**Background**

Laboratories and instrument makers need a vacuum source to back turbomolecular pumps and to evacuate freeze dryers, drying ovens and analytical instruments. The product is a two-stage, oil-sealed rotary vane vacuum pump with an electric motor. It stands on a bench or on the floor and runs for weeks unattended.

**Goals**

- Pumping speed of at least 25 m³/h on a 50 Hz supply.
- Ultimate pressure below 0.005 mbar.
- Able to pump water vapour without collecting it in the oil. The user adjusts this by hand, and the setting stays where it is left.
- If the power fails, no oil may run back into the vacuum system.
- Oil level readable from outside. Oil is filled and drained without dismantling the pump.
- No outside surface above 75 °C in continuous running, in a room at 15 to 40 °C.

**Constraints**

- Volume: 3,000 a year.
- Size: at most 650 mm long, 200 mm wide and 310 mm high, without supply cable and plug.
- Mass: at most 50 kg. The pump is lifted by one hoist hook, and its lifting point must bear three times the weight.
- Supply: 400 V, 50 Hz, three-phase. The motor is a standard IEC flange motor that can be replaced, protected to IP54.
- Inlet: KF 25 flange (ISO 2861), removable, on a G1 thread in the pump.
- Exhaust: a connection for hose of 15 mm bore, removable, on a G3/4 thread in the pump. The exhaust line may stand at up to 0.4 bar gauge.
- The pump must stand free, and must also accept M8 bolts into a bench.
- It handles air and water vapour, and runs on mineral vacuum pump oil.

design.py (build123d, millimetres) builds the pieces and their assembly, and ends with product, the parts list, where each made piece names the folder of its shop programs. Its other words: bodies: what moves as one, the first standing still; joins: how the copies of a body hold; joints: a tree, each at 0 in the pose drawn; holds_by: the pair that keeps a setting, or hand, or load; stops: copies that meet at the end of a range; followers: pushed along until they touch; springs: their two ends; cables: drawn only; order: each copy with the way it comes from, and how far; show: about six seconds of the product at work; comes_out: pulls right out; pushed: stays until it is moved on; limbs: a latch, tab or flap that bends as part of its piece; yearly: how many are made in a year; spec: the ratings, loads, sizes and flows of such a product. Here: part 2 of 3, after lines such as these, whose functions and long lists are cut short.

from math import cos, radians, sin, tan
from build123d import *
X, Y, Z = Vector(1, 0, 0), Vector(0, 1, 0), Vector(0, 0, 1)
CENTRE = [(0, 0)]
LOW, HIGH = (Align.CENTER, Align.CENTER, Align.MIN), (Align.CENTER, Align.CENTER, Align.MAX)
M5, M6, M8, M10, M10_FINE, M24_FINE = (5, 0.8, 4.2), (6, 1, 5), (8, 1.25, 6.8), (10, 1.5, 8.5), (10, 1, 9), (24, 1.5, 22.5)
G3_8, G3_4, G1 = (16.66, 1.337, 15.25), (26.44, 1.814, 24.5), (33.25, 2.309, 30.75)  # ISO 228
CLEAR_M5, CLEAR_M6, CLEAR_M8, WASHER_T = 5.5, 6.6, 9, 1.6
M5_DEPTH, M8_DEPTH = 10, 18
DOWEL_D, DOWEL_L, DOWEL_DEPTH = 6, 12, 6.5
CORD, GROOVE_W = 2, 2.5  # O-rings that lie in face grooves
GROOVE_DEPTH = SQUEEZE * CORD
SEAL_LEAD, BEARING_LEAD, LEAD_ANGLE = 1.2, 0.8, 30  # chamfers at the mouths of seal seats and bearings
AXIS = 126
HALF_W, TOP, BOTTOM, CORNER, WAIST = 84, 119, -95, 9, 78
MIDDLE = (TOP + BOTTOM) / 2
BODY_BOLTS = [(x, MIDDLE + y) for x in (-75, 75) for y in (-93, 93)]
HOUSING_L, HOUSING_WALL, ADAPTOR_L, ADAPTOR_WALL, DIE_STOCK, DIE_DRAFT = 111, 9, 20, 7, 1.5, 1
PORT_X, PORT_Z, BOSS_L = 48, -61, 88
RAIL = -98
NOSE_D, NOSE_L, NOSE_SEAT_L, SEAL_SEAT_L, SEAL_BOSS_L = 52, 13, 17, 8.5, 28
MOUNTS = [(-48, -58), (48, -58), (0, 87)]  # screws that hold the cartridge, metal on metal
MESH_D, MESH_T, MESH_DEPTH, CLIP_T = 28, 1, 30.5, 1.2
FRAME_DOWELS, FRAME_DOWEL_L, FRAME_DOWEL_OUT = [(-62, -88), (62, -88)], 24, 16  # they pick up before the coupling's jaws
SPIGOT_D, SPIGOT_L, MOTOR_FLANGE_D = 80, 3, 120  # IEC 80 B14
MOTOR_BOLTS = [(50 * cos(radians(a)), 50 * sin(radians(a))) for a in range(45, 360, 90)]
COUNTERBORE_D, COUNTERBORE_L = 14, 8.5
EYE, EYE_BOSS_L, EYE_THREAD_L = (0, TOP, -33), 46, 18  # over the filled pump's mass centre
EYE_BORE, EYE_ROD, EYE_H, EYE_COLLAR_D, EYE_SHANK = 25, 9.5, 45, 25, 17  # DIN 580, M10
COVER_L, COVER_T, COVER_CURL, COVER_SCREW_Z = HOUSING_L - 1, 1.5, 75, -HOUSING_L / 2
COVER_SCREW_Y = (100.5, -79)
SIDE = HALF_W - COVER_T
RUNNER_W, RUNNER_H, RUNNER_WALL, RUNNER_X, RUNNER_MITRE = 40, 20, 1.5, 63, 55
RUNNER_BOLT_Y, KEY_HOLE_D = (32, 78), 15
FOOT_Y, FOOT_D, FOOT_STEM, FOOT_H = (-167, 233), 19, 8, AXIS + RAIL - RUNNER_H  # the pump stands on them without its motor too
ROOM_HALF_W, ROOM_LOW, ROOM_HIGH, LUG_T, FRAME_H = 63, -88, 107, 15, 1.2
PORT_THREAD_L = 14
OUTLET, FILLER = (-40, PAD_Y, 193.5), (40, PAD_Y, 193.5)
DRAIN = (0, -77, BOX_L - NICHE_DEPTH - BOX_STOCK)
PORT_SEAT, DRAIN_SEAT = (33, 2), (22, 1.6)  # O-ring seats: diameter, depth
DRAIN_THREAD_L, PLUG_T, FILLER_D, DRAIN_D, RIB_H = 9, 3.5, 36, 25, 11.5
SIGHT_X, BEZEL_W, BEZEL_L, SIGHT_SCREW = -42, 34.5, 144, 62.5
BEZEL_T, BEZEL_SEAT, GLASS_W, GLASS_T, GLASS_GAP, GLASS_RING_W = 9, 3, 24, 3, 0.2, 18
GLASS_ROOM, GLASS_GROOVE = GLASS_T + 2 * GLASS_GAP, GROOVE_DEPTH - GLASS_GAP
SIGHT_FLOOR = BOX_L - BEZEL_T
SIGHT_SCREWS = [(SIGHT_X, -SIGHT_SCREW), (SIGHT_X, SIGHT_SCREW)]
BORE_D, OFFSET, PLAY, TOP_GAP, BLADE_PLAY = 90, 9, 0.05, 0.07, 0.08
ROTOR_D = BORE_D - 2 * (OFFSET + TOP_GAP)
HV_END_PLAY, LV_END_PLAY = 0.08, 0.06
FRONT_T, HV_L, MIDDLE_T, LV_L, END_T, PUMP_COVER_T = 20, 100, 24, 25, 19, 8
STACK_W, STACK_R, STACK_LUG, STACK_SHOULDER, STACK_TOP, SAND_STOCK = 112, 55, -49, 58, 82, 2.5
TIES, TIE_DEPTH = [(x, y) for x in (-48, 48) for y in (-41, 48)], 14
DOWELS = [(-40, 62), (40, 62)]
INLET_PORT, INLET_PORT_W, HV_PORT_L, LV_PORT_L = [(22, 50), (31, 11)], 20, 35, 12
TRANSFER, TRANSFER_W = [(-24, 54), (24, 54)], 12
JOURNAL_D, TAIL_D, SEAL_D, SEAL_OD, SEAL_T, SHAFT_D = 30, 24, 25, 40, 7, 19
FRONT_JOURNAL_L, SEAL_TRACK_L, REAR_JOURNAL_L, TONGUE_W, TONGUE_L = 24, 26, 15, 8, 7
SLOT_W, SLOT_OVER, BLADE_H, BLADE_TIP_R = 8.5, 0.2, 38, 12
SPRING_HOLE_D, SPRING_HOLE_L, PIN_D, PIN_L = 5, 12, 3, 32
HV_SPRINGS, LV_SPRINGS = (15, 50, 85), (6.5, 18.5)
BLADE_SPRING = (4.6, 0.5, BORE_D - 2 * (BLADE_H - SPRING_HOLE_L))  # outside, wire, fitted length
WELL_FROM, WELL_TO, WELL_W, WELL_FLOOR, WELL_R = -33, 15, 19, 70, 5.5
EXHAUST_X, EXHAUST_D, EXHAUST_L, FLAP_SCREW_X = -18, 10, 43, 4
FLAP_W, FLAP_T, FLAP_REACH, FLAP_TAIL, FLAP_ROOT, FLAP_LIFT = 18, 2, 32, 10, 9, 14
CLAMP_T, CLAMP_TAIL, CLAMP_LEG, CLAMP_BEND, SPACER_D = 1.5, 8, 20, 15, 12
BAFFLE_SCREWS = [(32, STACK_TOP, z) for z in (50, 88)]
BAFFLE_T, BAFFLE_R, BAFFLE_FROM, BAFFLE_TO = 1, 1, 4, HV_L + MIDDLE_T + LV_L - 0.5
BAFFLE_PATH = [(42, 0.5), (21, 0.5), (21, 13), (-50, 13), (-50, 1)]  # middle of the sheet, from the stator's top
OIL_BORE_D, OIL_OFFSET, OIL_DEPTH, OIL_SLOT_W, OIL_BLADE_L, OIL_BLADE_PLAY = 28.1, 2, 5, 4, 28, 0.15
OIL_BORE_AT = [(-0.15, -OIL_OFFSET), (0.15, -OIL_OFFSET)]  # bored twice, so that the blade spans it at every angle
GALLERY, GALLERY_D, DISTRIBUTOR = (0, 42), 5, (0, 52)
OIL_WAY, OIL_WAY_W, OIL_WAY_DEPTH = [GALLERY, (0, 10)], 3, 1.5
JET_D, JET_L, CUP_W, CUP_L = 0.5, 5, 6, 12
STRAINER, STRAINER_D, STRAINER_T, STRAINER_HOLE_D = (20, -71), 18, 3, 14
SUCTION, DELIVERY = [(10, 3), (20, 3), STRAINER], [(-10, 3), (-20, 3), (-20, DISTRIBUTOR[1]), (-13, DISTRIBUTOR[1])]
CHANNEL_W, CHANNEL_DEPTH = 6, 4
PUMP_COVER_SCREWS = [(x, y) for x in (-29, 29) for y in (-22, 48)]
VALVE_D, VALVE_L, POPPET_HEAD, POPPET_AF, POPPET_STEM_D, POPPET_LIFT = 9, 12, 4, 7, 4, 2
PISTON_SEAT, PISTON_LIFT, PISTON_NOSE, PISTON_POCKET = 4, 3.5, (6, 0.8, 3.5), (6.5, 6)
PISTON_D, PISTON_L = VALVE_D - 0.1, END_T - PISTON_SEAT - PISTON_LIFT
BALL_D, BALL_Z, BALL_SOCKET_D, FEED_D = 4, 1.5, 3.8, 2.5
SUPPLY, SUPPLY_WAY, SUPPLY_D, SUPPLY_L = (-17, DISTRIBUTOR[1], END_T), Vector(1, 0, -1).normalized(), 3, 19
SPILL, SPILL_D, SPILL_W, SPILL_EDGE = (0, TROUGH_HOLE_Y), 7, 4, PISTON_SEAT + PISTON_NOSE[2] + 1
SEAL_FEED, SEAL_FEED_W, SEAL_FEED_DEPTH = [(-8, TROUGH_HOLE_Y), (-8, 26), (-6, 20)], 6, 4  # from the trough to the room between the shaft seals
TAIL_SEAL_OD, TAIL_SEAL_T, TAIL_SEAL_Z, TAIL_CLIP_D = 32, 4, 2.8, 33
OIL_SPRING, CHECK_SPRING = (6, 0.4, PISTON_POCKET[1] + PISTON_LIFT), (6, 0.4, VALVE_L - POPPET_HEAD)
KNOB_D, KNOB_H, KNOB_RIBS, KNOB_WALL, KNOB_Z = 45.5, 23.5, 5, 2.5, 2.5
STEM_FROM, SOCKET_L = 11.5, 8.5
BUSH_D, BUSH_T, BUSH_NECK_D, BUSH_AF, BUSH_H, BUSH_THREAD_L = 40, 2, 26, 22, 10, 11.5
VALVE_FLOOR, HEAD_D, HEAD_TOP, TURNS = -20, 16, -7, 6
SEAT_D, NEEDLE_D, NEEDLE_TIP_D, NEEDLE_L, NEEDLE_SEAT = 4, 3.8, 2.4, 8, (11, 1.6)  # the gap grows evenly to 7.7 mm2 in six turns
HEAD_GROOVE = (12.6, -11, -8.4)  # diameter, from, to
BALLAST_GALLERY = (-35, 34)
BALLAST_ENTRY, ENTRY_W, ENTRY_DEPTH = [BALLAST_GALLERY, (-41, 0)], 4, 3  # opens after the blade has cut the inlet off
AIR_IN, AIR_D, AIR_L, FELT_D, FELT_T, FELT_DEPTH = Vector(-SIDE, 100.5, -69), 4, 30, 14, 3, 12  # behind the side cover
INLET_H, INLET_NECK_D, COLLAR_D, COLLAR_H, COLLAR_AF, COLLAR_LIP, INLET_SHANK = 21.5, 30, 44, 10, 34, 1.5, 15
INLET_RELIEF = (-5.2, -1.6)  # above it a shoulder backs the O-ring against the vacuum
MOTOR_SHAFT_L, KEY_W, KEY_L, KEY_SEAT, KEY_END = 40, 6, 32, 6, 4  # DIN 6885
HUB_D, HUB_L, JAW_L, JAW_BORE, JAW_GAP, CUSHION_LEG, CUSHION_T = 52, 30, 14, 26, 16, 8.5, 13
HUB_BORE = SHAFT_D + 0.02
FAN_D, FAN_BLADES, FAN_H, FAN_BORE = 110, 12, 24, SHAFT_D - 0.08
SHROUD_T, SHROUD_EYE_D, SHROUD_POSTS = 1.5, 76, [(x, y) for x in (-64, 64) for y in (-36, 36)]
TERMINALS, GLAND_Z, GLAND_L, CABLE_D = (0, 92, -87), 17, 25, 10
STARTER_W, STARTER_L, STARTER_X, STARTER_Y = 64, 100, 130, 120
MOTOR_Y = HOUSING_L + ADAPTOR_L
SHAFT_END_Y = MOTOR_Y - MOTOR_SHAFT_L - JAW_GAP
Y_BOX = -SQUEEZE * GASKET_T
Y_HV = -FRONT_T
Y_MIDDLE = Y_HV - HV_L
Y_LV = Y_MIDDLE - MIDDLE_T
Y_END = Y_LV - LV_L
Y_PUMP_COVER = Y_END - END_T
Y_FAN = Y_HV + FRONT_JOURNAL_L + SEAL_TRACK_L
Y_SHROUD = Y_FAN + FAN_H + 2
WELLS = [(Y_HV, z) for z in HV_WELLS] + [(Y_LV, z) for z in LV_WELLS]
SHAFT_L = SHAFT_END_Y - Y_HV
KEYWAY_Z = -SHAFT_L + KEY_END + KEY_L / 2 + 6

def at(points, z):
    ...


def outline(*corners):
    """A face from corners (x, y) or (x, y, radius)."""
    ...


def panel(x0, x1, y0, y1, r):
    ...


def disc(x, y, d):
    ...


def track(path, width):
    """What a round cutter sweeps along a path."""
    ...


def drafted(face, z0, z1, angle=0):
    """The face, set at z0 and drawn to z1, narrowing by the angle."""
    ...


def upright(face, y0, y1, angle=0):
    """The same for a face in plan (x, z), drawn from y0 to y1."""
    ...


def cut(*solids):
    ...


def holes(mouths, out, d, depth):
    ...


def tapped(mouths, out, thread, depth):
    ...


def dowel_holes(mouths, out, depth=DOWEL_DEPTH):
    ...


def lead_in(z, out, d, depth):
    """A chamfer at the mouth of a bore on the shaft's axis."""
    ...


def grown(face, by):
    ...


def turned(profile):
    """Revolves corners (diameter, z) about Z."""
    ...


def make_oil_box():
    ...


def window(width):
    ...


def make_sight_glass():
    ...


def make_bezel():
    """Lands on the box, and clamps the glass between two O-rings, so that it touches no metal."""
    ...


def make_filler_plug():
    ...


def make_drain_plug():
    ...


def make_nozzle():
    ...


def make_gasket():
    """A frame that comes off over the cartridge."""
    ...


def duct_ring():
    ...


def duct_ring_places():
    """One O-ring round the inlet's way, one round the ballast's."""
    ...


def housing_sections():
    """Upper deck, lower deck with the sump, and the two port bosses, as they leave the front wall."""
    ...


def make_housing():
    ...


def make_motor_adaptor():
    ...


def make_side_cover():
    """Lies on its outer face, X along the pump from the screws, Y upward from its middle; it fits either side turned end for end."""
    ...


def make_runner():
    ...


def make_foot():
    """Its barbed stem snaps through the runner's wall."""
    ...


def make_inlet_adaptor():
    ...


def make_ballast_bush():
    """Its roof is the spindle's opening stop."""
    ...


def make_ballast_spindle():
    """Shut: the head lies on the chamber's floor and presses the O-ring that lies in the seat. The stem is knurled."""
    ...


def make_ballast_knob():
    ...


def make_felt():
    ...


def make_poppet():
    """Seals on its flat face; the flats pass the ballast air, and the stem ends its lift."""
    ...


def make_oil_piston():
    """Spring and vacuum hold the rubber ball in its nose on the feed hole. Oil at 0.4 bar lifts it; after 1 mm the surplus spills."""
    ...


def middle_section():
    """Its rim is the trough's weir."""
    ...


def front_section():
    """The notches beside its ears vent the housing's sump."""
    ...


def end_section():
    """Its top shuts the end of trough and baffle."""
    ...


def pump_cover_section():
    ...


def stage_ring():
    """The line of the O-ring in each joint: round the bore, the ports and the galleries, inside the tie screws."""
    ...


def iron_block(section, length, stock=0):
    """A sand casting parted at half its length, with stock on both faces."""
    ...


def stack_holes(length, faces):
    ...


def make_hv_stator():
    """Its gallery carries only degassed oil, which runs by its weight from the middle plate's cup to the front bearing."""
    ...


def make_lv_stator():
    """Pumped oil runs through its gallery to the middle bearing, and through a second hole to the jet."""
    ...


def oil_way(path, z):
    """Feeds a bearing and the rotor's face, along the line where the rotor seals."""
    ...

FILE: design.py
def make_front_plate():
    with BuildPart() as plate:
        add(iron_block(front_section(), FRONT_T))
        Cylinder((NOSE_D - PLAY) / 2, NOSE_L, align=HIGH)
        holes(at(CENTRE, FRONT_T), Z, JOURNAL_D, FRONT_T + NOSE_L)
        lead_in(FRONT_T, Z, JOURNAL_D, BEARING_LEAD)
        holes(at(CENTRE, -NOSE_L), -Z, SEAL_OD, SEAL_SEAT_L)
        lead_in(-NOSE_L, -Z, SEAL_OD, SEAL_LEAD)
        tapped(at(TIES, FRONT_T), Z, M8, TIE_DEPTH)
        dowel_holes(at(DOWELS, FRONT_T), Z)
        for points, d in ((MOUNTS, CLEAR_M8), (INLET_PORT[:1], INLET_PORT_W), ([BALLAST_GALLERY], GALLERY_D), (SEAL_FEED[:1], SEAL_FEED_W)):
            holes(at(points, 0), -Z, d, FRONT_T)
        oil_way(OIL_WAY, FRONT_T)
    return plate.part


def make_middle_plate():
    """The jet sprays across the transfer passage, where the second stage draws the air out of the oil; a cup below gathers it for the first stage."""
    with BuildPart() as plate:
        add(iron_block(middle_section(), MIDDLE_T))
        holes(at(CENTRE, 0), -Z, JOURNAL_D, MIDDLE_T)
        stack_holes(MIDDLE_T, (0, MIDDLE_T))
        for z, out in ((0, -Z), (MIDDLE_T, Z)):
            lead_in(z, out, JOURNAL_D, BEARING_LEAD)
            oil_way(OIL_WAY, z)
        cut(drafted(track(TRANSFER, TRANSFER_W), 0, MIDDLE_T), drafted(track([DISTRIBUTOR, GALLERY], CUP_W), 0, CUP_L))
        holes(at([BALLAST_GALLERY], 0), -Z, GALLERY_D, MIDDLE_T)
        holes(at([BALLAST_GALLERY], MIDDLE_T), Z, VALVE_D, VALVE_L)
        cut(drafted(track(BALLAST_ENTRY, ENTRY_W), MIDDLE_T, MIDDLE_T - ENTRY_DEPTH))
    return plate.part


def make_end_plate():
    with BuildPart() as plate:
        add(iron_block(end_section(), END_T))
        holes(at(CENTRE, 0), -Z, TAIL_D, END_T)
        stack_holes(END_T, [0])
        # tail seal: seat, and the groove of the ring that backs it against the vacuum
        holes(at(CENTRE, 0), -Z, TAIL_SEAL_OD, TAIL_SEAL_Z + TAIL_SEAL_T)
        lead_in(0, -Z, TAIL_SEAL_OD, BEARING_LEAD)
        holes(at(CENTRE, TAIL_SEAL_Z), Z, TAIL_CLIP_D, CLIP_T + 0.1)
        # oil valve: cylinder, feed hole, supply, and the spill that ends under the trough's oil
        holes(at([DISTRIBUTOR], END_T), Z, VALVE_D, END_T - PISTON_SEAT)
        holes(at([DISTRIBUTOR], 0), -Z, FEED_D, PISTON_SEAT)
        holes([SUPPLY], -SUPPLY_WAY, SUPPLY_D, SUPPLY_L)
        cut(drafted(track([DISTRIBUTOR, SPILL], SPILL_W), END_T, SPILL_EDGE))
        holes(at([SPILL], 0), -Z, SPILL_D, END_T)
        oil_way([DISTRIBUTOR, OIL_WAY[1]], 0)
        # oil pump
        holes(at(OIL_BORE_AT[:1], END_T), Z, OIL_BORE_D, OIL_DEPTH)
        holes(at(OIL_BORE_AT[1:], END_T), Z, OIL_BORE_D, OIL_DEPTH)
        cut(*[drafted(track(path, CHANNEL_W), END_T, END_T - CHANNEL_DEPTH) for path in (SUCTION, DELIVERY)])
        tapped(at(PUMP_COVER_SCREWS, END_T), Z, M5, M5_DEPTH)
    return plate.part


def make_oil_pump_cover():
    """Stops the oil piston and seats its spring; the spill's slot vents the room behind the piston."""
    with BuildPart() as cover:
        add(iron_block(pump_cover_section(), PUMP_COVER_T))
        for points, d, depth in ((PUMP_COVER_SCREWS, CLEAR_M5, PUMP_COVER_T), ([STRAINER], STRAINER_HOLE_D, PUMP_COVER_T), ([STRAINER], STRAINER_D, STRAINER_T)):
            holes(at(points, PUMP_COVER_T), Z, d, depth)
    return cover.part


def hv_rotor_profile():
    """From the coupling end; a cone leads the seals' lips on."""
    journal, z0, z1, step, seat = JOURNAL_D - PLAY, HV_END_PLAY / 2, HV_L - HV_END_PLAY / 2, -FRONT_JOURNAL_L, -FRONT_JOURNAL_L - SEAL_TRACK_L
    end = HV_L + REAR_JOURNAL_L
    return [(SHAFT_D - 1.6, -SHAFT_L), (SHAFT_D, 0.8 - SHAFT_L), (SHAFT_D, seat), (SEAL_D - 3, seat), (SEAL_D, seat + 4), (SEAL_D, step), (journal - 1, step), (journal, step + 0.5),
            (journal, z0), (ROTOR_D, z0), (ROTOR_D, z1), (journal, z1), (journal, end - 0.5), (journal - 1, end)]


def lv_rotor_profile():
    """From the tongue. The tail's end seals the oil pump and has no cone, so its seal goes on over a thimble."""
    journal, tail, z0, z1 = JOURNAL_D - PLAY, TAIL_D - PLAY, LV_END_PLAY / 2, LV_L - LV_END_PLAY / 2
    start, end = REAR_JOURNAL_L - MIDDLE_T - TONGUE_L + 0.5, LV_L + END_T - 0.1
    return [(journal - 1, start), (journal, start + 0.5), (journal, z0), (ROTOR_D, z0), (ROTOR_D, z1), (tail, z1), (tail, end - 0.3), (tail - 0.6, end)]


def slotted(profile, length):
    turned([(0, profile[0][1]), *profile, (0, profile[-1][1])])
    with Locations((0, 0, length / 2)):
        Box(SLOT_W, BORE_D, length + 2 * SLOT_OVER, mode=Mode.SUBTRACT)


def key_outline(z):
    return track([(0, z - (KEY_L - KEY_W) / 2), (0, z + (KEY_L - KEY_W) / 2)], KEY_W)


def make_hv_rotor():
    with BuildPart() as rotor:
        slotted(hv_rotor_profile(), HV_L)
        cut(upright(key_outline(KEYWAY_Z), KEY_SEAT, SHAFT_D))
        with Locations((0, 0, HV_L + REAR_JOURNAL_L)):  # slot that drives the second rotor
            Box(JOURNAL_D, TONGUE_W + PLAY, TONGUE_L, align=HIGH, mode=Mode.SUBTRACT)
    return rotor.part


def make_lv_rotor():
    profile = lv_rotor_profile()
    with BuildPart() as rotor:
        slotted(profile, LV_L)
        with Locations(*[(0, s * (TONGUE_W + JOURNAL_D) / 2, profile[0][1]) for s in (-1, 1)]):
            Box(JOURNAL_D, JOURNAL_D, TONGUE_L, align=LOW, mode=Mode.SUBTRACT)
        with Locations((0, 0, LV_L + END_T)):  # slot of the oil pump's blade
            Box(OIL_SLOT_W, TAIL_D, OIL_DEPTH, align=HIGH, mode=Mode.SUBTRACT)
    return rotor.part


def blade(length, springs):
    """Its heel lies on y = 0, its tip toward +Y."""
    with BuildPart() as part:
        with BuildSketch(Plane.XY.offset(BLADE_PLAY)):
            with Locations((0, BLADE_H - BLADE_TIP_R)):
                Circle(BLADE_TIP_R)
            Rectangle(SLOT_W, BLADE_H - BLADE_TIP_R, align=(Align.CENTER, Align.MIN))
            Rectangle(SLOT_W - 2 * PLAY, 3 * BLADE_H, mode=Mode.INTERSECT)
        extrude(amount=length - 2 * BLADE_PLAY)
        holes([(0, 0, z) for z in springs], -Y, SPRING_HOLE_D, SPRING_HOLE_L)
    return part.part


def make_hv_blade():
    return blade(HV_L, HV_SPRINGS)


def make_lv_blade():
    return blade(LV_L, LV_SPRINGS)


def make_oil_blade():
    """One blade, right through the rotor's tail; the bore pushes it to and fro."""
    with BuildPart() as part:
        with BuildSketch():
            SlotOverall(OIL_BLADE_L, OIL_SLOT_W - OIL_BLADE_PLAY, rotation=90)
        extrude(amount=(OIL_DEPTH - OIL_BLADE_PLAY) / 2, both=True)
    return part.part


def flap_outline():
    return panel(-FLAP_REACH, FLAP_TAIL, -FLAP_W / 2, FLAP_W / 2, WELL_R)


def make_flap():
    """A washer in its hole takes the screw's force and sets the squeeze."""
    with BuildPart() as flap:
        extrude(flap_outline(), FLAP_T)
        holes(at(CENTRE, FLAP_T), Z, SPACER_D, FLAP_T)
    return flap.part


def bent(path, thickness, radius, z0, z1):
    """A sheet whose middle follows the path (x, y), from z0 to z1."""
    with BuildPart() as sheet:
        with BuildSketch(Plane.XY.offset(z0)):
            with BuildLine():
                FilletPolyline(*path, radius=radius + thickness / 2)
            trace(line_width=thickness)
        extrude(amount=z1 - z0, dir=Z)
    return sheet.part


def make_flap_clamp():
    """Holds the flap's tail, and stops its lift."""
    lift = radians(CLAMP_BEND)
    path = [(CLAMP_TAIL, CLAMP_T / 2), (-FLAP_ROOT, CLAMP_T / 2), (-FLAP_ROOT - CLAMP_LEG * cos(lift), CLAMP_T / 2 + CLAMP_LEG * sin(lift))]
    with BuildPart() as clamp:
        add(Rot(X=90) * bent(path, CLAMP_T, CLAMP_T, -FLAP_W / 2, FLAP_W / 2))
        holes(at(CENTRE, CLAMP_T), Z, CLEAR_M5, CLAMP_T)
    return clamp.part


def make_baffle():
    with BuildPart() as baffle:
        add(bent(BAFFLE_PATH, BAFFLE_T, BAFFLE_R, BAFFLE_FROM, BAFFLE_TO))
        holes([(x, 0, z) for x, _, z in BAFFLE_SCREWS], -Y, CLEAR_M5, BAFFLE_T)
    return baffle.part


def spring(outside, wire, length):
    with BuildPart() as part:
        Cylinder(outside / 2, length, align=LOW)
        Cylinder(outside / 2 - wire, length, align=LOW, mode=Mode.SUBTRACT)
    return part.part


def make_blade_spring():
    return spring(*BLADE_SPRING)


def make_oil_valve_spring():
    return spring(*OIL_SPRING)


def make_check_valve_spring():
    return spring(*CHECK_SPRING)


# ---------------------------------------------------------------- drive

def keyed_bore(d, play=0):
    with BuildSketch() as bore:
        Circle(d / 2)
        RectangleRounded(KEY_W + PLAY + play, KEY_SEAT + KEY_W + 0.3 + play, 0.25, align=(Align.CENTER, Align.MIN))
    return bore.face()


def cushion_outline(leg, core_d, d):
    with BuildSketch() as star:
        for angle in (0, 60, 120):
            Rectangle(2 * d, leg, rotation=angle)
        Circle(core_d / 2)
        Circle(d / 2, mode=Mode.INTERSECT)
    return star.face()


def jaw_outlines():
    sectors = (disc(0, 0, HUB_D) - cushion_outline(CUSHION_LEG, JAW_BORE, 2 * HUB_D)).faces()
    return [sectors.sort_by_distance((HUB_D * cos(radians(a)), HUB_D * sin(radians(a)), 0))[0] for a in (90, 210, 330)]


def make_coupling_hub():
    with BuildPart() as hub:
        Cylinder(HUB_D / 2, HUB_L, align=HIGH)
        extrude(jaw_outlines(), JAW_L, dir=Z)
        cut(drafted(keyed_bore(HUB_BORE), 0, -HUB_L))
        holes([(0, HUB_D / 2, -HUB_L / 2)], Y, M6[0], HUB_D / 2)
    return hub.part


def make_cushion():
    """Thinner than the gap between the hubs, so that the coupling passes no thrust; its chamfers lead the jaws in."""
    with BuildPart() as cushion:
        extrude(cushion_outline(CUSHION_LEG + 0.2, JAW_BORE - 1, HUB_D - 1), CUSHION_T)
        chamfer(cushion.edges().filter_by(Axis.Z, reverse=True), 1.2)
        holes(at(CENTRE, 0), -Z, 10, CUSHION_T)
    return cushion.part


def fan_moulding():
    with BuildPart() as fan:
        add(drafted(disc(0, 0, FAN_D), 0, 2.5, 1))
        add(drafted(disc(0, 0, SHAFT_D + 7), 0, SHAFT_END_Y - HUB_L - Y_FAN, 1))
        add(drafted(track([(0, 0), (0, 9)], KEY_W + 7), 0, SHAFT_END_Y - HUB_L - Y_FAN, 1))
        with PolarLocations(0, FAN_BLADES):
            add(drafted(track([(HUB_D / 2 + 5, 0), (FAN_D / 2 - 2, 0)], 2.2), 1, FAN_H, 0.8))
        cut(drafted(keyed_bore(SHAFT_D - 0.3, 0.45), FAN_H, 0, 0.6))
    return fan.part


def make_fan():
    """Reamed and pressed on the shaft, between the shoulder and the hub; it blows along the oil box's fins."""
    with BuildPart() as fan:
        add(fan_moulding())
        holes(at(CENTRE, 0), -Z, FAN_BORE, FAN_H)
    return fan.part


def shroud_outline():
    """The housing's room at the shroud, with half a millimetre to spare."""
    room = panel(0.5 - SIDE, SIDE - 0.5, -80, TOP - 5, 1).cut(*[grown(section, -0.4) for section in housing_sections()])
    return room.faces().sort_by(SortBy.AREA)[-1]


def make_fan_shroud():
    """Parts the fan's suction from its discharge: air comes from the adaptor's slots through the eye, and leaves by the slits under the covers."""
    with BuildPart() as shroud:
        extrude(shroud_outline(), SHROUD_T, dir=Z)
        holes(at(CENTRE, 0), -Z, SHROUD_EYE_D, SHROUD_T)
        holes(at(SHROUD_POSTS, 0), -Z, CLEAR_M5, SHROUD_T)
    return shroud.part


# ---------------------------------------------------------------- bought parts

def motor_fins(barrel, d, z0, z1):
    with BuildPart() as fins:
        with Locations((0, 0, z0)):
            Cylinder(d / 2, z0 - z1, align=HIGH)
        fillet(fins.edges().sort_by(Axis.Z)[-1], 9)
        with BuildSketch():
            with GridLocations(1, 10.3, 1, 10):
                Rectangle(d, 2.6)
            with GridLocations(10.3, 1, 10, 1):
                Rectangle(2.6, d)
            Circle(barrel / 2 - 1)
            Circle(barrel / 2 - 3, mode=Mode.SUBTRACT)
        extrude(amount=z1, mode=Mode.INTERSECT)
    return fins.part


def motor_cowl(d, z0, z1):
    with BuildPart() as cowl:
        with Locations((0, 0, z0)):
            Cylinder(d / 2, z0 - z1, align=HIGH)
        fillet(cowl.edges().sort_by(Axis.Z)[0], 12)
        holes([(0, 0, z0)], Z, d - 3, 10)
        with Locations((0, 0, z1)):  # grille
            with Locations(*[(x, y) for x in range(-50, 51, 10) for y in range(-50, 51, 10) if 15 < abs(complex(x, y)) < 57]):
                Box(7.5, 7.5, 4, align=LOW, mode=Mode.SUBTRACT)
        with PolarLocations(d / 2 - 0.5, 4, 45):
            with Locations(Location((0, 0, z0 - 10), (0, 90, 0))):
                Cone(4, 2.5, 2.5, align=LOW)
    return cowl.part


def terminal_box():
    """Stands on z = 0; the gland and the supply cable are on the far side."""
    with BuildPart() as box:
        add(drafted(panel(-34, 34, -38, 38, 4), -30, 0))
        add(drafted(panel(-52, 52, -52, 52, 10), 36, 0, 2))
        add(drafted(panel(-57, 57, -57, 57, 9), 39.6, 35, 10))
        add(drafted(panel(-55, 55, -55, 55, 9), 39, 41))
        add(drafted(panel(-57, 57, -57, 57, 9), 40.4, 53, 5))
        add(drafted(panel(-46, 46, -46, 46, 12), 53, 55.5, 65))
        with GridLocations(103, 103, 2, 2):
            with Locations((0, 0, 49)):
                Cylinder(7.5, 10, align=LOW, mode=Mode.SUBTRACT)
                Cylinder(7, 16, align=HIGH)
                Cone(4.5, 3.8, 4, align=LOW)
        add(Location((48, 0, GLAND_Z), (0, 90, 0)) * gland())
    return box.part


def gland():
    with BuildPart() as part:
        turned([(CABLE_D, 0), (20, 0), (20, GLAND_L - 3), (CABLE_D + 4, GLAND_L), (CABLE_D, GLAND_L)])
        with BuildSketch(Plane.XY, Plane.XY.offset(12)):
            RegularPolygon(12, 6, major_radius=False)
            Circle(CABLE_D / 2, mode=Mode.SUBTRACT)
        extrude(amount=8)
    return part.part


def make_starter_plug():
    with BuildPart() as plug:
        add(drafted(panel(-STARTER_W / 2, STARTER_W / 2, -STARTER_W / 2, STARTER_W / 2, 12), 0, STARTER_L))
        add([gland().mirror(Plane.XY), drafted(disc(0, 0, 50), STARTER_L, STARTER_L + 37)])
        holes([(0, 0, STARTER_L + 37)], Z, 44, 37)
        with PolarLocations(10.75, 4):  # IEC 60309, 16 A
            add(drafted(disc(0, 0, 5), STARTER_L, STARTER_L + 34))
        add(drafted(disc(0, -10.75, 7), STARTER_L, STARTER_L + 36))
        add([upright(disc(0, STARTER_L / 2, 40), STARTER_W / 2, STARTER_W / 2 + 3), upright(panel(-4, 4, STARTER_L / 2 - 18, STARTER_L / 2 + 18, 3), STARTER_W / 2, STARTER_W / 2 + 14)])
    return plug.part


def motor_corner(z):
    """A rail for feet with its slots and ribs, and a lug of the end shield at z."""
    with BuildPart() as corner:
        add(drafted(outline((45, 45), (52, 45), (52, 67, 2), (45, 67, 2)), -20, z + 14))
        add(drafted(track([(44, 44), (53, 53)], 15), z + 22, z - 11))
        holes([(54, 54, z + 22)], Z, 5, 3)
        for slot in (-76, -129):
            holes([(52, 68, slot)], Y, 8, 12)
            add([upright(panel(49, 69, slot + dz - 1.5, slot + dz + 1.5, 1), 36, 47) for dz in (-7, 7)])
    return corner.part


def make_motor():
    """IEC frame 80, B14; the flange face lies on z = 0."""
    barrel, cowl_d, cowl_z, end = 136, 168, -181, -236
    with BuildPart() as motor:
        turned([(0, cowl_z - 12), (barrel, cowl_z - 12), (barrel, -22), (barrel - 24, -12), (MOTOR_FLANGE_D, -12), (MOTOR_FLANGE_D, 0), (SPIGOT_D - PLAY, 0), (SPIGOT_D - PLAY, SPIGOT_L), (0, SPIGOT_L)])
        holes(at(MOTOR_BOLTS, 0), Z, M6[0], 11)
        holes(at(CENTRE, SPIGOT_L), Z, SHAFT_D + 0.1, 60)
        with BuildPart(Location((-79.5, 16, -107), (0, 0, -11)), mode=Mode.PRIVATE) as plate:  # rating plate on two rivets
            Box(4, 36, 70)
            with Locations((-1.5, 0, -32), (-1.5, 0, 32)):
                Sphere(2)
        corner = motor_corner(cowl_z)
        corners = [c for half in (corner, corner.mirror(Plane.XZ)) for c in (half, half.mirror(Plane.YZ))]
        add([motor_fins(barrel, cowl_d - 4, -35, cowl_z - 11), *corners, plate.part, motor_cowl(cowl_d, cowl_z, end), Location(TERMINALS, (-90, 0, 0)) * terminal_box()])
    return motor.part


def make_motor_shaft():
    with BuildPart() as shaft:
        turned([(0, -56), (SHAFT_D, -56), (SHAFT_D, MOTOR_SHAFT_L - 0.8), (SHAFT_D - 1.6, MOTOR_SHAFT_L), (0, MOTOR_SHAFT_L)])
        cut(upright(key_outline(MOTOR_SHAFT_L / 2), -KEY_SEAT, -SHAFT_D))
    return shaft.part


def make_key():
    with BuildPart() as key:
        add(upright(key_outline(0), KEY_SEAT, KEY_SEAT + KEY_W))
    return key.part


def socket_screw(d, length):
    head, key = {5: (8.5, 4), 6: (10, 5), 8: (13, 6)}[d]
    with BuildPart() as screw:
        turned([(0, -length), (d - 1.2, -length), (d, 0.6 - length), (d, 0), (head, 0), (head, 0.9 * d), (head - 0.2 * d, d), (0, d)])
        with BuildSketch(Plane.XY.offset(d)):
            RegularPolygon(key / 2, 6, major_radius=False)
        extrude(amount=-0.55 * d, mode=Mode.SUBTRACT)
    return screw.part


def make_lifting_eye():
    """Its ring stands across the pump, so that the hook goes in from the front."""
    d = M10[0]
    with BuildPart() as eye:
        turned([(0, -EYE_SHANK), (d - 2, -EYE_SHANK), (d, 1 - EYE_SHANK), (d, 0), (EYE_COLLAR_D, 0), (EYE_COLLAR_D, 5), (EYE_COLLAR_D - 6, 8), (0, 8)])
        with Locations(Location((0, 0, EYE_H - EYE_ROD - EYE_BORE / 2), (90, 0, 0))):
            Torus((EYE_BORE + EYE_ROD) / 2, EYE_ROD / 2)
    return eye.part


def make_cover_screw():
    with BuildPart() as screw:
        turned([(0, -10), (3.8, -10), (5, -9.4), (5, 0), (9.5, 0), (9.5, 1.6), (7.5, 3), (0, 3)])
        with Locations((0, 0, 3)):
            Box(10, 1.2, 1.3, rotation=(0, 0, 45), align=HIGH, mode=Mode.SUBTRACT)
    return screw.part


def make_set_screw():
    with BuildPart() as screw:
        turned([(0, -12), (4.8, -12), (6, -11.4), (6, 0), (0, 0)])
        with BuildSketch():
            RegularPolygon(1.5, 6, major_radius=False)
        extrude(amount=-4.5, mode=Mode.SUBTRACT)
    return screw.part


def pin(d, length, edge):
    with BuildPart() as part:
        Cylinder(d / 2, length, align=LOW)
        chamfer(part.edges().filter_by(GeomType.CIRCLE), edge)
    return part.part


def ring(bore, outside, thickness):
    return spring(outside, (outside - bore) / 2, thickness)


def o_ring(bore, cord):
    with BuildPart() as part:
        Torus((bore + cord) / 2, cord / 2)
    return part.part


def laid_ring(face):
    """An O-ring as it lies in its groove, along the face's outline."""
    path = face.outer_wire()
    with BuildPart() as part:
        with BuildSketch(Plane(path @ 0, z_dir=path % 0)):
            Circle(CORD / 2)
        sweep(path=path)
    return part.part


def make_oil_jet():
    """Passes about 1 cm3 of warm oil a second."""
    with BuildPart() as jet:
        turned([(2.5, -JET_L), (4, -JET_L), (M5[0], 0.5 - JET_L), (M5[0], 0), (6.5, 0), (6.5, 3.5), (JET_D, 3.5), (JET_D, 0), (2.5, -1)])
        with Locations((0, 0, 3.5)):
            Box(7, 1, 1.2, align=HIGH, mode=Mode.SUBTRACT)
    return jet.part


def make_valve_ball():
    with BuildPart() as ball:
        Sphere(BALL_D / 2)
    return ball.part


def circlip(outside, width, thickness):
    with BuildPart() as part:
        add(ring(outside - 2 * width, outside, thickness))
        Box(outside, outside / 4, thickness, align=(Align.MIN, Align.CENTER, Align.MIN), mode=Mode.SUBTRACT)
    return part.part


def mesh(d, thickness):
    """Woven wire in a rim."""
    with BuildPart() as part:
        with BuildSketch():
            Circle(d / 2)
            with Locations(*[(x, y) for x in range(-9, 10, 3) for y in range(-9, 10, 3) if abs(complex(x, y)) < d / 2 - 2.6]):
                Rectangle(2.5, 2.5, mode=Mode.SUBTRACT)
        extrude(amount=thickness)
    return part.part


def make_ballast_mesh():
    return pin(FELT_D - 0.2, MESH_T, 0.1)


def lip_seal(d, outside, width):
    """Open toward +Z."""
    wall = (outside - d) / 4
    with BuildPart() as seal:
        turned([(outside, 0), (outside, width), (outside - wall, width), (outside - wall, 0.3 * width), (d + wall, 0.3 * width), (d + wall, 0.85 * width), (d - 0.6, 0.85 * width), (d - 0.6, 0.65 * width), (d + 1.5, 0)])
    return seal.part


# ---------------------------------------------------------------- assembly

def along(y):
    """The place of a piece on the shaft whose z = 0 lies at the product's y."""
    return Location((0, y, AXIS), (90, 0, 0))


def facing(y, point, out):
    """The place of a screw, plug or ring at a point of the piece along(y), its own Z pointing out."""
    return along(y) * Location(Plane(point, x_dir=Y if abs(out.X) else X, z_dir=out))


def spot(y, point):
    """That point in the product."""
    return list((along(y) * Location(point)).position)


if __name__ == "__main__":
    inlet, ballast = facing(0, (PORT_X, TOP, PORT_Z), Y), facing(0, (-PORT_X, TOP, PORT_Z), Y)
    outlet, filler, drain = facing(Y_BOX, OUTLET, Y), facing(Y_BOX, FILLER, Y), facing(Y_BOX, DRAIN, Z)
    sight, air = facing(Y_BOX, (SIGHT_X, 0, SIGHT_FLOOR), Z), facing(0, AIR_IN, -X) * Pos(Z=-FELT_DEPTH)
    wells = [facing(y, (FLAP_SCREW_X, WELL_FLOOR, z), Y) for y, z in WELLS]
    heel = BORE_D / 2 - OFFSET - BLADE_H
    blades = [Pos(Y=heel), Pos(Y=-2 * OFFSET - heel) * Rot(Z=180)]
    spring_seats = [facing(y, (0, -2 * OFFSET - heel - SPRING_HOLE_L, z), Y) for y, zs in ((Y_HV, HV_SPRINGS), (Y_LV, LV_SPRINGS)) for z in zs]
    check_seat, oil_seat = facing(Y_LV, (*BALLAST_GALLERY, -VALVE_L), Z), facing(Y_END, (*DISTRIBUTOR, PISTON_SEAT), Z)
    hubs = [along(SHAFT_END_Y) * Rot(Y=180), along(SHAFT_END_Y + JAW_GAP) * Rot(Z=180)]
    covers = [Location(Plane((s * HALF_W, -COVER_SCREW_Z, AXIS + MIDDLE), x_dir=-s * Y, z_dir=-s * X)) for s in (-1, 1)]
    m5x10, m5x12, m5x16, m6x16 = socket_screw(5, 10), socket_screw(5, 12), socket_screw(5, 16), socket_screw(6, 16)
    m8x16, m8x25, m8x30, m8x35, tie = (socket_screw(8, length) for length in (16, 25, 30, 35, 180))
    glass_seal, duct_seal, stage_seal, frame_dowel = laid_ring(window(GLASS_RING_W)), laid_ring(duct_ring()), laid_ring(stage_ring()), pin(DOWEL_D, FRAME_DOWEL_L, 0.6)
    washer, dowel, guide_pin, key, seal = ring(8.4, 16, WASHER_T), pin(DOWEL_D, DOWEL_L, 0.6), pin(PIN_D, PIN_L, 0.3), make_key(), lip_seal(SEAL_D, SEAL_OD, SEAL_T)
    cover, cover_screw, runner, foot, felt = make_side_cover(), make_cover_screw(), make_runner(), make_foot(), make_felt()
    hv_blade, lv_blade, blade_spring, flap, clamp = make_hv_blade(), make_lv_blade(), make_blade_spring(), make_flap(), make_flap_clamp()
    hub, set_screw, port_ring, spacer = make_coupling_hub(), make_set_screw(), o_ring(26.5, 2.5), ring(6.4, SPACER_D, WASHER_T)
    assembly = Compound(children=[
        along(0) * make_housing(),  # Housing-1
        along(HOUSING_L) * make_motor_adaptor(),  # Motor adaptor-1
        facing(0, EYE, Y) * make_lifting_eye(),  # Lifting eye-1
        *[facing(MOTOR_Y, p, -Z) * m8x25 for p in at(BODY_BOLTS, COUNTERBORE_L)],  # Adaptor screw
        along(MOTOR_Y) * make_motor(),  # Motor-1
        along(MOTOR_Y) * make_motor_shaft(),  # Motor shaft-1
        Location((STARTER_X, STARTER_Y, STARTER_W / 2), (90, 0, 0)) * make_starter_plug(),  # Starter plug-1
        *[facing(MOTOR_Y, p, Z) * m6x16 for p in at(MOTOR_BOLTS, ADAPTOR_WALL)],  # Motor screw
        *[place * cover for place in covers],  # Side cover
        *[facing(0, (s * HALF_W, y, COVER_SCREW_Z), s * X) * cover_screw for s in (-1, 1) for y in COVER_SCREW_Y],  # Cover screw
        *[Pos(s * RUNNER_X, 0, FOOT_H) * runner for s in (-1, 1)],  # Runner
        *[Location((s * RUNNER_X, y, AXIS + RAIL - RUNNER_WALL), (180, 0, 0)) * m8x16 for s in (-1, 1) for y in RUNNER_BOLT_Y],  # Runner screw
        *[Pos(s * RUNNER_X, y, FOOT_H) * foot for s in (-1, 1) for y in FOOT_Y],  # Foot
        along(0) * make_gasket(),  # Gasket-1
        along(Y_BOX) * make_oil_box(),  # Oil box-1
        *[facing(Y_BOX, p, Z) * washer for p in at(BODY_BOLTS, LUG_T)],  # Washer
        *[facing(Y_BOX, p, Z) * m8x30 for p in at(BODY_BOLTS, LUG_T + WASHER_T)],  # Box screw
        *[sight * Pos(Z=GLASS_ROOM / 2 + s * (GLASS_T + GROOVE_DEPTH) / 2) * glass_seal for s in (-1, 1)],  # Glass seal
        sight * Pos(Z=GLASS_GAP) * make_sight_glass(),  # Sight glass-1
        sight * make_bezel(),  # Bezel-1
        *[facing(Y_BOX, p, Z) * m5x10 for p in at(SIGHT_SCREWS, SIGHT_FLOOR + BEZEL_SEAT)],  # Short screw
        *[facing(Y_HV, Vector(p) + Y * BAFFLE_T, Y) * m5x10 for p in BAFFLE_SCREWS],  # Short screw
        *[facing(Y_SHROUD, p, -Z) * m5x10 for p in at(SHROUD_POSTS, -SHROUD_T)],  # Short screw
        outlet * Rot(Z=20) * make_nozzle(),  # Nozzle-1
        filler * Rot(Z=-55) * make_filler_plug(),  # Filler plug-1
        drain * Rot(Z=15) * make_drain_plug(),  # Drain plug-1
        *[place * Pos(Z=-PORT_SEAT[1] / 2) * port_ring for place in (outlet, filler)],  # Port O-ring
        drain * Pos(Z=-DRAIN_SEAT[1] / 2) * o_ring(17, 2),  # Drain O-ring-1
        inlet * Rot(Z=45) * make_inlet_adaptor(),  # Inlet adaptor-1
        inlet * Pos(Z=-PORT_SEAT[1] / 2) * o_ring(33.5, 2.5),  # Inlet O-ring-1
        inlet * Pos(Z=-MESH_DEPTH) * mesh(MESH_D - 0.2, MESH_T),  # Inlet filter-1
        inlet * Pos(Z=MESH_T - MESH_DEPTH) * circlip(MESH_D + 1.4, 2.6, CLIP_T),  # Inlet circlip-1
        ballast * make_ballast_bush(),  # Ballast bush-1
        ballast * Rot(Z=17) * make_ballast_spindle(),  # Ballast spindle-1
        ballast * Rot(Z=17) * Pos(Z=KNOB_Z) * make_ballast_knob(),  # Ballast knob-1
        ballast * Pos(Z=sum(HEAD_GROOVE[1:]) / 2) * o_ring(12.5, 2),  # Spindle O-ring-1
        ballast * Pos(Z=VALVE_FLOOR - NEEDLE_SEAT[1] / 2) * o_ring(7, 2),  # Needle O-ring-1
        *[air * Pos(Z=k * FELT_T) * felt for k in (0, 1)],  # Ballast felt
        air * Pos(Z=2 * FELT_T) * make_ballast_mesh(),  # Ballast mesh-1
        air * Pos(Z=2 * FELT_T + MESH_T) * circlip(FELT_D + 0.6, 1.6, 1),  # Ballast circlip-1
        *[along(GROOVE_DEPTH / 2) * place * duct_seal for place in duct_ring_places()],  # Duct O-ring
        along(0) * make_front_plate(),  # Front plate-1
        *[facing(Y_HV, p, Z) * m8x35 for p in at(MOUNTS, 0)],  # Mounting screw
        along(Y_HV) * make_hv_stator(),  # HV stator-1
        along(Y_MIDDLE) * make_middle_plate(),  # Middle plate-1
        along(Y_LV) * make_lv_stator(),  # LV stator-1
        along(Y_END) * make_end_plate(),  # End plate-1
        along(Y_PUMP_COVER) * make_oil_pump_cover(),  # Oil pump cover-1
        *[facing(y, p, Z) * dowel for y in (Y_HV, Y_MIDDLE, Y_LV, Y_END) for p in at(DOWELS, -DOWEL_L / 2)],  # Dowel
        *[along(y + s * GROOVE_DEPTH / 2) * stage_seal for y, s in ((Y_HV, -1), (Y_MIDDLE, 1), (Y_LV, -1), (Y_END, 1))],  # Stage O-ring
        *[facing(HOUSING_L, p, Z) * frame_dowel for p in at(FRAME_DOWELS, -FRAME_DOWEL_OUT)],  # Frame dowel
        *[facing(Y_PUMP_COVER, p, Z) * tie for p in at(TIES, 0)],  # Tie screw
        *[facing(Y_PUMP_COVER, p, Z) * m5x16 for p in at(PUMP_COVER_SCREWS, PUMP_COVER_T)],  # Pump cover screw
        facing(Y_PUMP_COVER, (*STRAINER, PUMP_COVER_T - STRAINER_T), Z) * mesh(STRAINER_D + 0.08, STRAINER_T),  # Oil strainer-1
        along(NOSE_L - SEAL_SEAT_L) * Rot(Y=180) * seal,  # Shaft seal-1
        along(NOSE_SEAT_L + SEAL_SEAT_L) * seal,  # Shaft seal-2
        along(Y_END - TAIL_SEAL_Z) * lip_seal(TAIL_D, TAIL_SEAL_OD, TAIL_SEAL_T),  # Tail seal-1
        along(Y_END - TAIL_SEAL_Z + CLIP_T) * Rot(Z=-90) * circlip(TAIL_CLIP_D, 2, CLIP_T),  # Tail snap ring-1
        facing(Y_LV, (*DISTRIBUTOR, 0), -Z) * make_oil_jet(),  # Oil jet-1
        along(Y_HV) * make_hv_rotor(),  # HV rotor-1
        along(Y_LV) * make_lv_rotor(),  # LV rotor-1
        *[along(Y_HV) * place * hv_blade for place in blades],  # HV blade
        *[along(Y_LV) * place * lv_blade for place in blades],  # LV blade
        *[place * blade_spring for place in spring_seats],  # Blade spring
        *[place * guide_pin for place in spring_seats],  # Spring pin
        along(Y_PUMP_COVER + OIL_DEPTH / 2) * Pos(Y=-OIL_OFFSET) * make_oil_blade(),  # Oil blade-1
        check_seat * make_poppet(),  # Poppet-1
        check_seat * Pos(Z=POPPET_HEAD) * make_check_valve_spring(),  # Check valve spring-1
        oil_seat * make_oil_piston(),  # Oil piston-1
        oil_seat * Pos(Z=BALL_Z) * make_valve_ball(),  # Valve ball-1

        oil_seat * Pos(Z=PISTON_L - PISTON_POCKET[1]) * make_oil_valve_spring(),  # Oil valve spring-1
        *[place * flap for place in wells],  # Flap
        *[place * spacer for place in wells],  # Flap spacer
        *[place * Pos(Z=WASHER_T) * clamp for place in wells],  # Flap clamp
        *[place * Pos(Z=WASHER_T + CLAMP_T) * m5x12 for place in wells],  # Flap screw
        along(Y_HV) * Pos(Y=STACK_TOP) * make_baffle(),  # Baffle-1
        along(Y_HV - KEYWAY_Z) * key,  # Key-1
        along(MOTOR_Y - MOTOR_SHAFT_L / 2) * Rot(Z=180) * key,  # Key-2
        along(Y_FAN) * Rot(Y=180) * make_fan(),  # Fan-1
        along(Y_SHROUD + SHROUD_T) * make_fan_shroud(),  # Fan shroud-1
        *[place * hub for place in hubs],  # Coupling hub
        *[place * Location((0, KEY_SEAT + KEY_W + 12, -HUB_L / 2), (-90, 0, 0)) * set_screw for place in hubs],  # Set screw
        hubs[0] * Pos(Z=(JAW_GAP - CUSHION_T) / 2) * make_cushion(),  # Cushion-1
    ])


def made(name, material, finish=None, **more):
    return {name: {"folder": name.lower().replace(" ", "_"), "material": material, "finish": finish or material, **more}}


def bought(name, kind, finish="stainless steel", **more):
    return {name: {"bought": kind, "finish": finish, **more}}


def thread(male, size, z0, z1, x=0, y=0):
    return {"male": male, "d": size[0], "pitch": size[1], "from": [x, y, z0], "to": [x, y, z1]}


def copies(name, first, last):
    return [f"{name}-{k}" for k in range(first, last + 1)]


def put(names, way, travel, **more):
    return {"put": [names] if isinstance(names, str) else names, "from": way, "travel": travel, **more}


def rotor_group(stage, first, last):
    return {"group": f"{stage} rotor", "steps": [{"put": [f"{stage} rotor-1"]}, put(f"{stage} blade-2", DOWN, 30), put(copies("Spring pin", first, last), UP, 80),
                                                 put(copies("Blade spring", first, last), UP, 80), put(f"{stage} blade-1", UP, 45)]}


GREY, DARK = "#b9c4c0 paint", "#3a3d47 plastic"
UP, DOWN, FRONT, BACK, LEFT, RIGHT = [0, 0, 1], [0, 0, -1], [0, -1, 0], [0, 1, 0], [-1, 0, 0], [1, 0, 0]
MOTOR = "three-phase motor IEC 80 B14, 4 poles, 400 V 750 W, IP54, with terminal box and gland"
KNOB_AT, FILLER_AT, DRAIN_AT = spot(0, (-PORT_X, TOP, PORT_Z)), spot(Y_BOX, FILLER), spot(Y_BOX, DRAIN)
SPRING_LOW = BLADE_H - SPRING_HOLE_L - BORE_D / 2 - OFFSET
SPRING_PLACES = [("HV", Y_HV - z) for z in HV_SPRINGS] + [("LV", Y_LV - z) for z in LV_SPRINGS]
FILLER_OUT, DRAIN_OUT = (round(360 * (length - seat[1]) / size[1], -1) for size, length, seat in ((G3_4, PORT_THREAD_L, PORT_SEAT), (G3_8, DRAIN_THREAD_L, DRAIN_SEAT)))
# name, what moves (from the seat on), its seat, its stop, lift, spring, the spring's length, where the spring rests on the stop
VALVES = [("check valve", ["Poppet-1"], "Middle plate-1", "LV stator-1", POPPET_LIFT, "Check valve spring-1", CHECK_SPRING[2], spot(Y_LV, (*BALLAST_GALLERY, 0))),
          ("oil valve", ["Valve ball-1", "Oil piston-1"], "End plate-1", "Oil pump cover-1", PISTON_LIFT, "Oil valve spring-1", OIL_SPRING[2], spot(Y_END, (*DISTRIBUTOR, END_T)))]

product = {
    "name": "Two-stage rotary vane vacuum pump, 28 m3/h",
    "yearly": 3000,
    "pieces": {
        **made("Housing", "aluminium A356", GREY),
        **made("Motor adaptor", "aluminium A356", GREY),
        **made("Oil box", "aluminium A380", GREY),
        **made("Side cover", "aluminium 5052-H32", "white paint"),
        **made("Runner", "mild steel S235", GREY),
        **made("Foot", "rubber NBR", "black rubber"),
        **made("Gasket", "rubber NBR", "black rubber"),
        **made("Sight glass", "borosilicate glass 3.3", "clear"),
        **made("Bezel", "aluminium A380", "#b4b6ba paint"),
        **made("Nozzle", "PA6-GF30", DARK, threads=[thread(True, G3_4, 0, -PORT_THREAD_L)]),
        **made("Filler plug", "PA6-GF30", DARK, threads=[thread(True, G3_4, 0, -PORT_THREAD_L)]),
        **made("Drain plug", "PA6-GF30", DARK, threads=[thread(True, G3_8, 0, -DRAIN_THREAD_L)]),
        **made("Inlet adaptor", "stainless steel 304", threads=[thread(True, G1, INLET_RELIEF[0], -INLET_SHANK)]),
        **made("Ballast bush", "brass C360", "nickel", threads=[thread(True, M24_FINE, -3, -BUSH_THREAD_L), thread(False, M10_FINE, BUSH_H, HEAD_TOP + TURNS)]),
        **made("Ballast spindle", "stainless steel 303", threads=[thread(True, M10_FINE, STEM_FROM, HEAD_TOP + 2)]),
        **made("Ballast knob", "PA6-GF30", DARK),
        **made("Ballast felt", "felt"),
        **made("Front plate", "cast iron"),
        **made("HV stator", "cast iron"),
        **made("Middle plate", "cast iron"),
        **made("LV stator", "cast iron"),
        **made("End plate", "cast iron"),
        **made("Oil pump cover", "cast iron"),
        **made("HV rotor", "steel C45"),
        **made("LV rotor", "steel C45"),
        **made("HV blade", "phenolic laminate", "brown plastic"),
        **made("LV blade", "phenolic laminate", "brown plastic"),
        **made("Oil blade", "PPS-GF40", "brown plastic"),
        **made("Blade spring", "spring steel"),
        **made("Check valve spring", "stainless steel 304"),
        **made("Oil valve spring", "spring steel"),
        **made("Poppet", "PTFE", "white plastic"),
        **made("Oil piston", "PTFE", "white plastic"),
        **made("Flap", "rubber FKM", "black rubber"),
        **made("Flap clamp", "stainless steel 304"),
        **made("Baffle", "stainless steel 304"),
        **made("Coupling hub", "sintered steel", "blackened steel"),
        **made("Cushion", "rubber NBR", "black rubber"),
        **made("Fan", "PA6-GF30", "black plastic"),
        **made("Fan shroud", "aluminium 5052-H32"),
        **bought("Motor", MOTOR, GREY, material="aluminium", grams=13000, threads=[thread(False, M6, 0, -11, x, y) for x, y in MOTOR_BOLTS]),
        **bought("Motor shaft", MOTOR, "steel", material="steel"),
        **bought("Starter plug", "CEE plug 16 A 400 V 3P+E with on/off switch and thermal overload breaker 1.6 to 2.5 A", "#8f9498 plastic", material="PA6", grams=450),
        **bought("Key", "parallel key DIN 6885 A 6x6x32", "steel", material="steel"),
        **bought("Shaft seal", "radial shaft seal 25x40x7 FKM, pressure type, 5 bar", "brown rubber", material="rubber FKM"),
        **bought("Tail seal", "radial shaft seal 24x32x4 FKM, pressure type, 5 bar", "brown rubber", material="rubber FKM"),
        **bought("Tail snap ring", "snap ring for bores SB 32", "steel", material="spring steel", flexible=True),
        **bought("Oil jet", "metering jet M5, bore 0.5", "brass", material="brass C360", threads=[thread(True, M5, 0, -JET_L)]),
        **bought("Valve ball", "rubber ball 4 FKM", "black rubber", material="rubber FKM"),
        **bought("Inlet filter", "stainless wire mesh filter disc 28", material="stainless steel 304"),
        **bought("Ballast mesh", "stainless wire mesh filter disc 14", material="stainless steel 304"),
        **bought("Oil strainer", "stainless wire mesh strainer 18 in a press-in rim, 0.2 mesh", material="stainless steel 304"),
        **bought("Inlet circlip", "circlip DIN 472 28x1.2", material="stainless spring steel 301", flexible=True),
        **bought("Ballast circlip", "circlip DIN 472 14x1", material="stainless spring steel 301", flexible=True),
        **bought("Cover screw", "slotted pan head screw ISO 1580 M5x10", material="stainless steel 304", threads=[thread(True, M5, 0, -10)]),
        **bought("Lifting eye", "lifting eye bolt DIN 580 M10, zinc-plated", "steel", material="steel", threads=[thread(True, M10, 0, -EYE_SHANK)]),
        **bought("Adaptor screw", "ISO4762 M8x25"),
        **bought("Motor screw", "ISO4762 M6x16"),
        **bought("Runner screw", "ISO4762 M8x16"),
        **bought("Box screw", "ISO4762 M8x30"),
        **bought("Tie screw", "ISO4762 M8x180", "blackened steel"),
        **bought("Mounting screw", "ISO4762 M8x35", "blackened steel"),
        **bought("Short screw", "ISO4762 M5x10"),
        **bought("Flap screw", "ISO4762 M5x12"),  # this and the set screw go in with thread-locking compound, which is not listed
        **bought("Pump cover screw", "ISO4762 M5x16"),
        **bought("Set screw", "ISO4026 M6x12", "blackened steel"),
        **bought("Washer", "ISO7089 M8"),
        **bought("Flap spacer", "ISO7089 M6"),
        **bought("Dowel", "ISO2338 6x12", "steel"),
        **bought("Frame dowel", "ISO2338 6x24", "steel"),
        **bought("Spring pin", "ISO2338 3x32", "steel"),
        **bought("Port O-ring", "ORING 26.5x2.5", "black rubber", material="rubber NBR"),
        **bought("Glass seal", "O-ring 66 x 2, laid in an oval groove", "black rubber", material="rubber NBR"),
        **bought("Duct O-ring", "O-ring 50 x 2, laid in an oval groove", "black rubber", material="rubber FKM"),
        **bought("Stage O-ring", "O-ring 115 x 2, laid in a shaped groove", "black rubber", material="rubber FKM"),
        **bought("Drain O-ring", "ORING 17x2", "black rubber", material="rubber NBR"),
        **bought("Inlet O-ring", "ORING 33.5x2.5", "black rubber", material="rubber FKM"),
        **bought("Spindle O-ring", "ORING 12.5x2", "black rubber", material="rubber NBR"),
        **bought("Needle O-ring", "ORING 7x2", "black rubber", material="rubber FKM"),
    },
    "bodies": {
        "frame": ["Housing-1"],
        "shaft": ["HV rotor-1", "LV rotor-1", "Motor shaft-1", "Fan-1", "Cushion-1", *copies("Key", 1, 2), *copies("Coupling hub", 1, 2), *copies("Set screw", 1, 2)],
        "HV blade 1": ["HV blade-1"],
        "HV blade 2": ["HV blade-2", *copies("Spring pin", 1, 3)],  # the pins float in their springs, but are listed with one blade
        "LV blade 1": ["LV blade-1"],
        "LV blade 2": ["LV blade-2", *copies("Spring pin", 4, 5)],
        "oil blade": ["Oil blade-1"],
        "ballast": ["Ballast spindle-1", "Ballast knob-1", "Spindle O-ring-1"],
        "filler": ["Filler plug-1"],
        "drain": ["Drain plug-1"],
        **{name: valve for name, valve, *_ in VALVES},
    },
    "joins": [
        ["Ballast knob-1", "Ballast spindle-1", "press"],
        ["Oil strainer-1", "Oil pump cover-1", "press"],
        ["Valve ball-1", "Oil piston-1", "press"],
        ["Fan-1", "HV rotor-1", "press"],
        # the shaft seals face each other, with oil between them; their rubber rims are 0.2 over their seats, and drawn at size
        ["Shaft seal-1", "Front plate-1", "press"],
        ["Shaft seal-2", "Housing-1", "press"],
        ["Tail seal-1", "End plate-1", "press"],
        # m6 in H7, a light drive fit, drawn at size; the blind holes shut the dowels in
        *[[f"Dowel-{2 * k + n}", piece, "press"] for k, piece in enumerate(("Front plate-1", "HV stator-1", "Middle plate-1", "LV stator-1")) for n in (1, 2)],
        *[[dowel, "Housing-1", "press"] for dowel in copies("Frame dowel", 1, 2)],
        *[[clip, "Housing-1", "snap"] for clip in ("Inlet circlip-1", "Ballast circlip-1")],
        ["Tail snap ring-1", "End plate-1", "snap"],
        *[[f"Foot-{k}", f"Runner-{(k + 1) // 2}", "snap"] for k in (1, 2, 3, 4)],
    ],
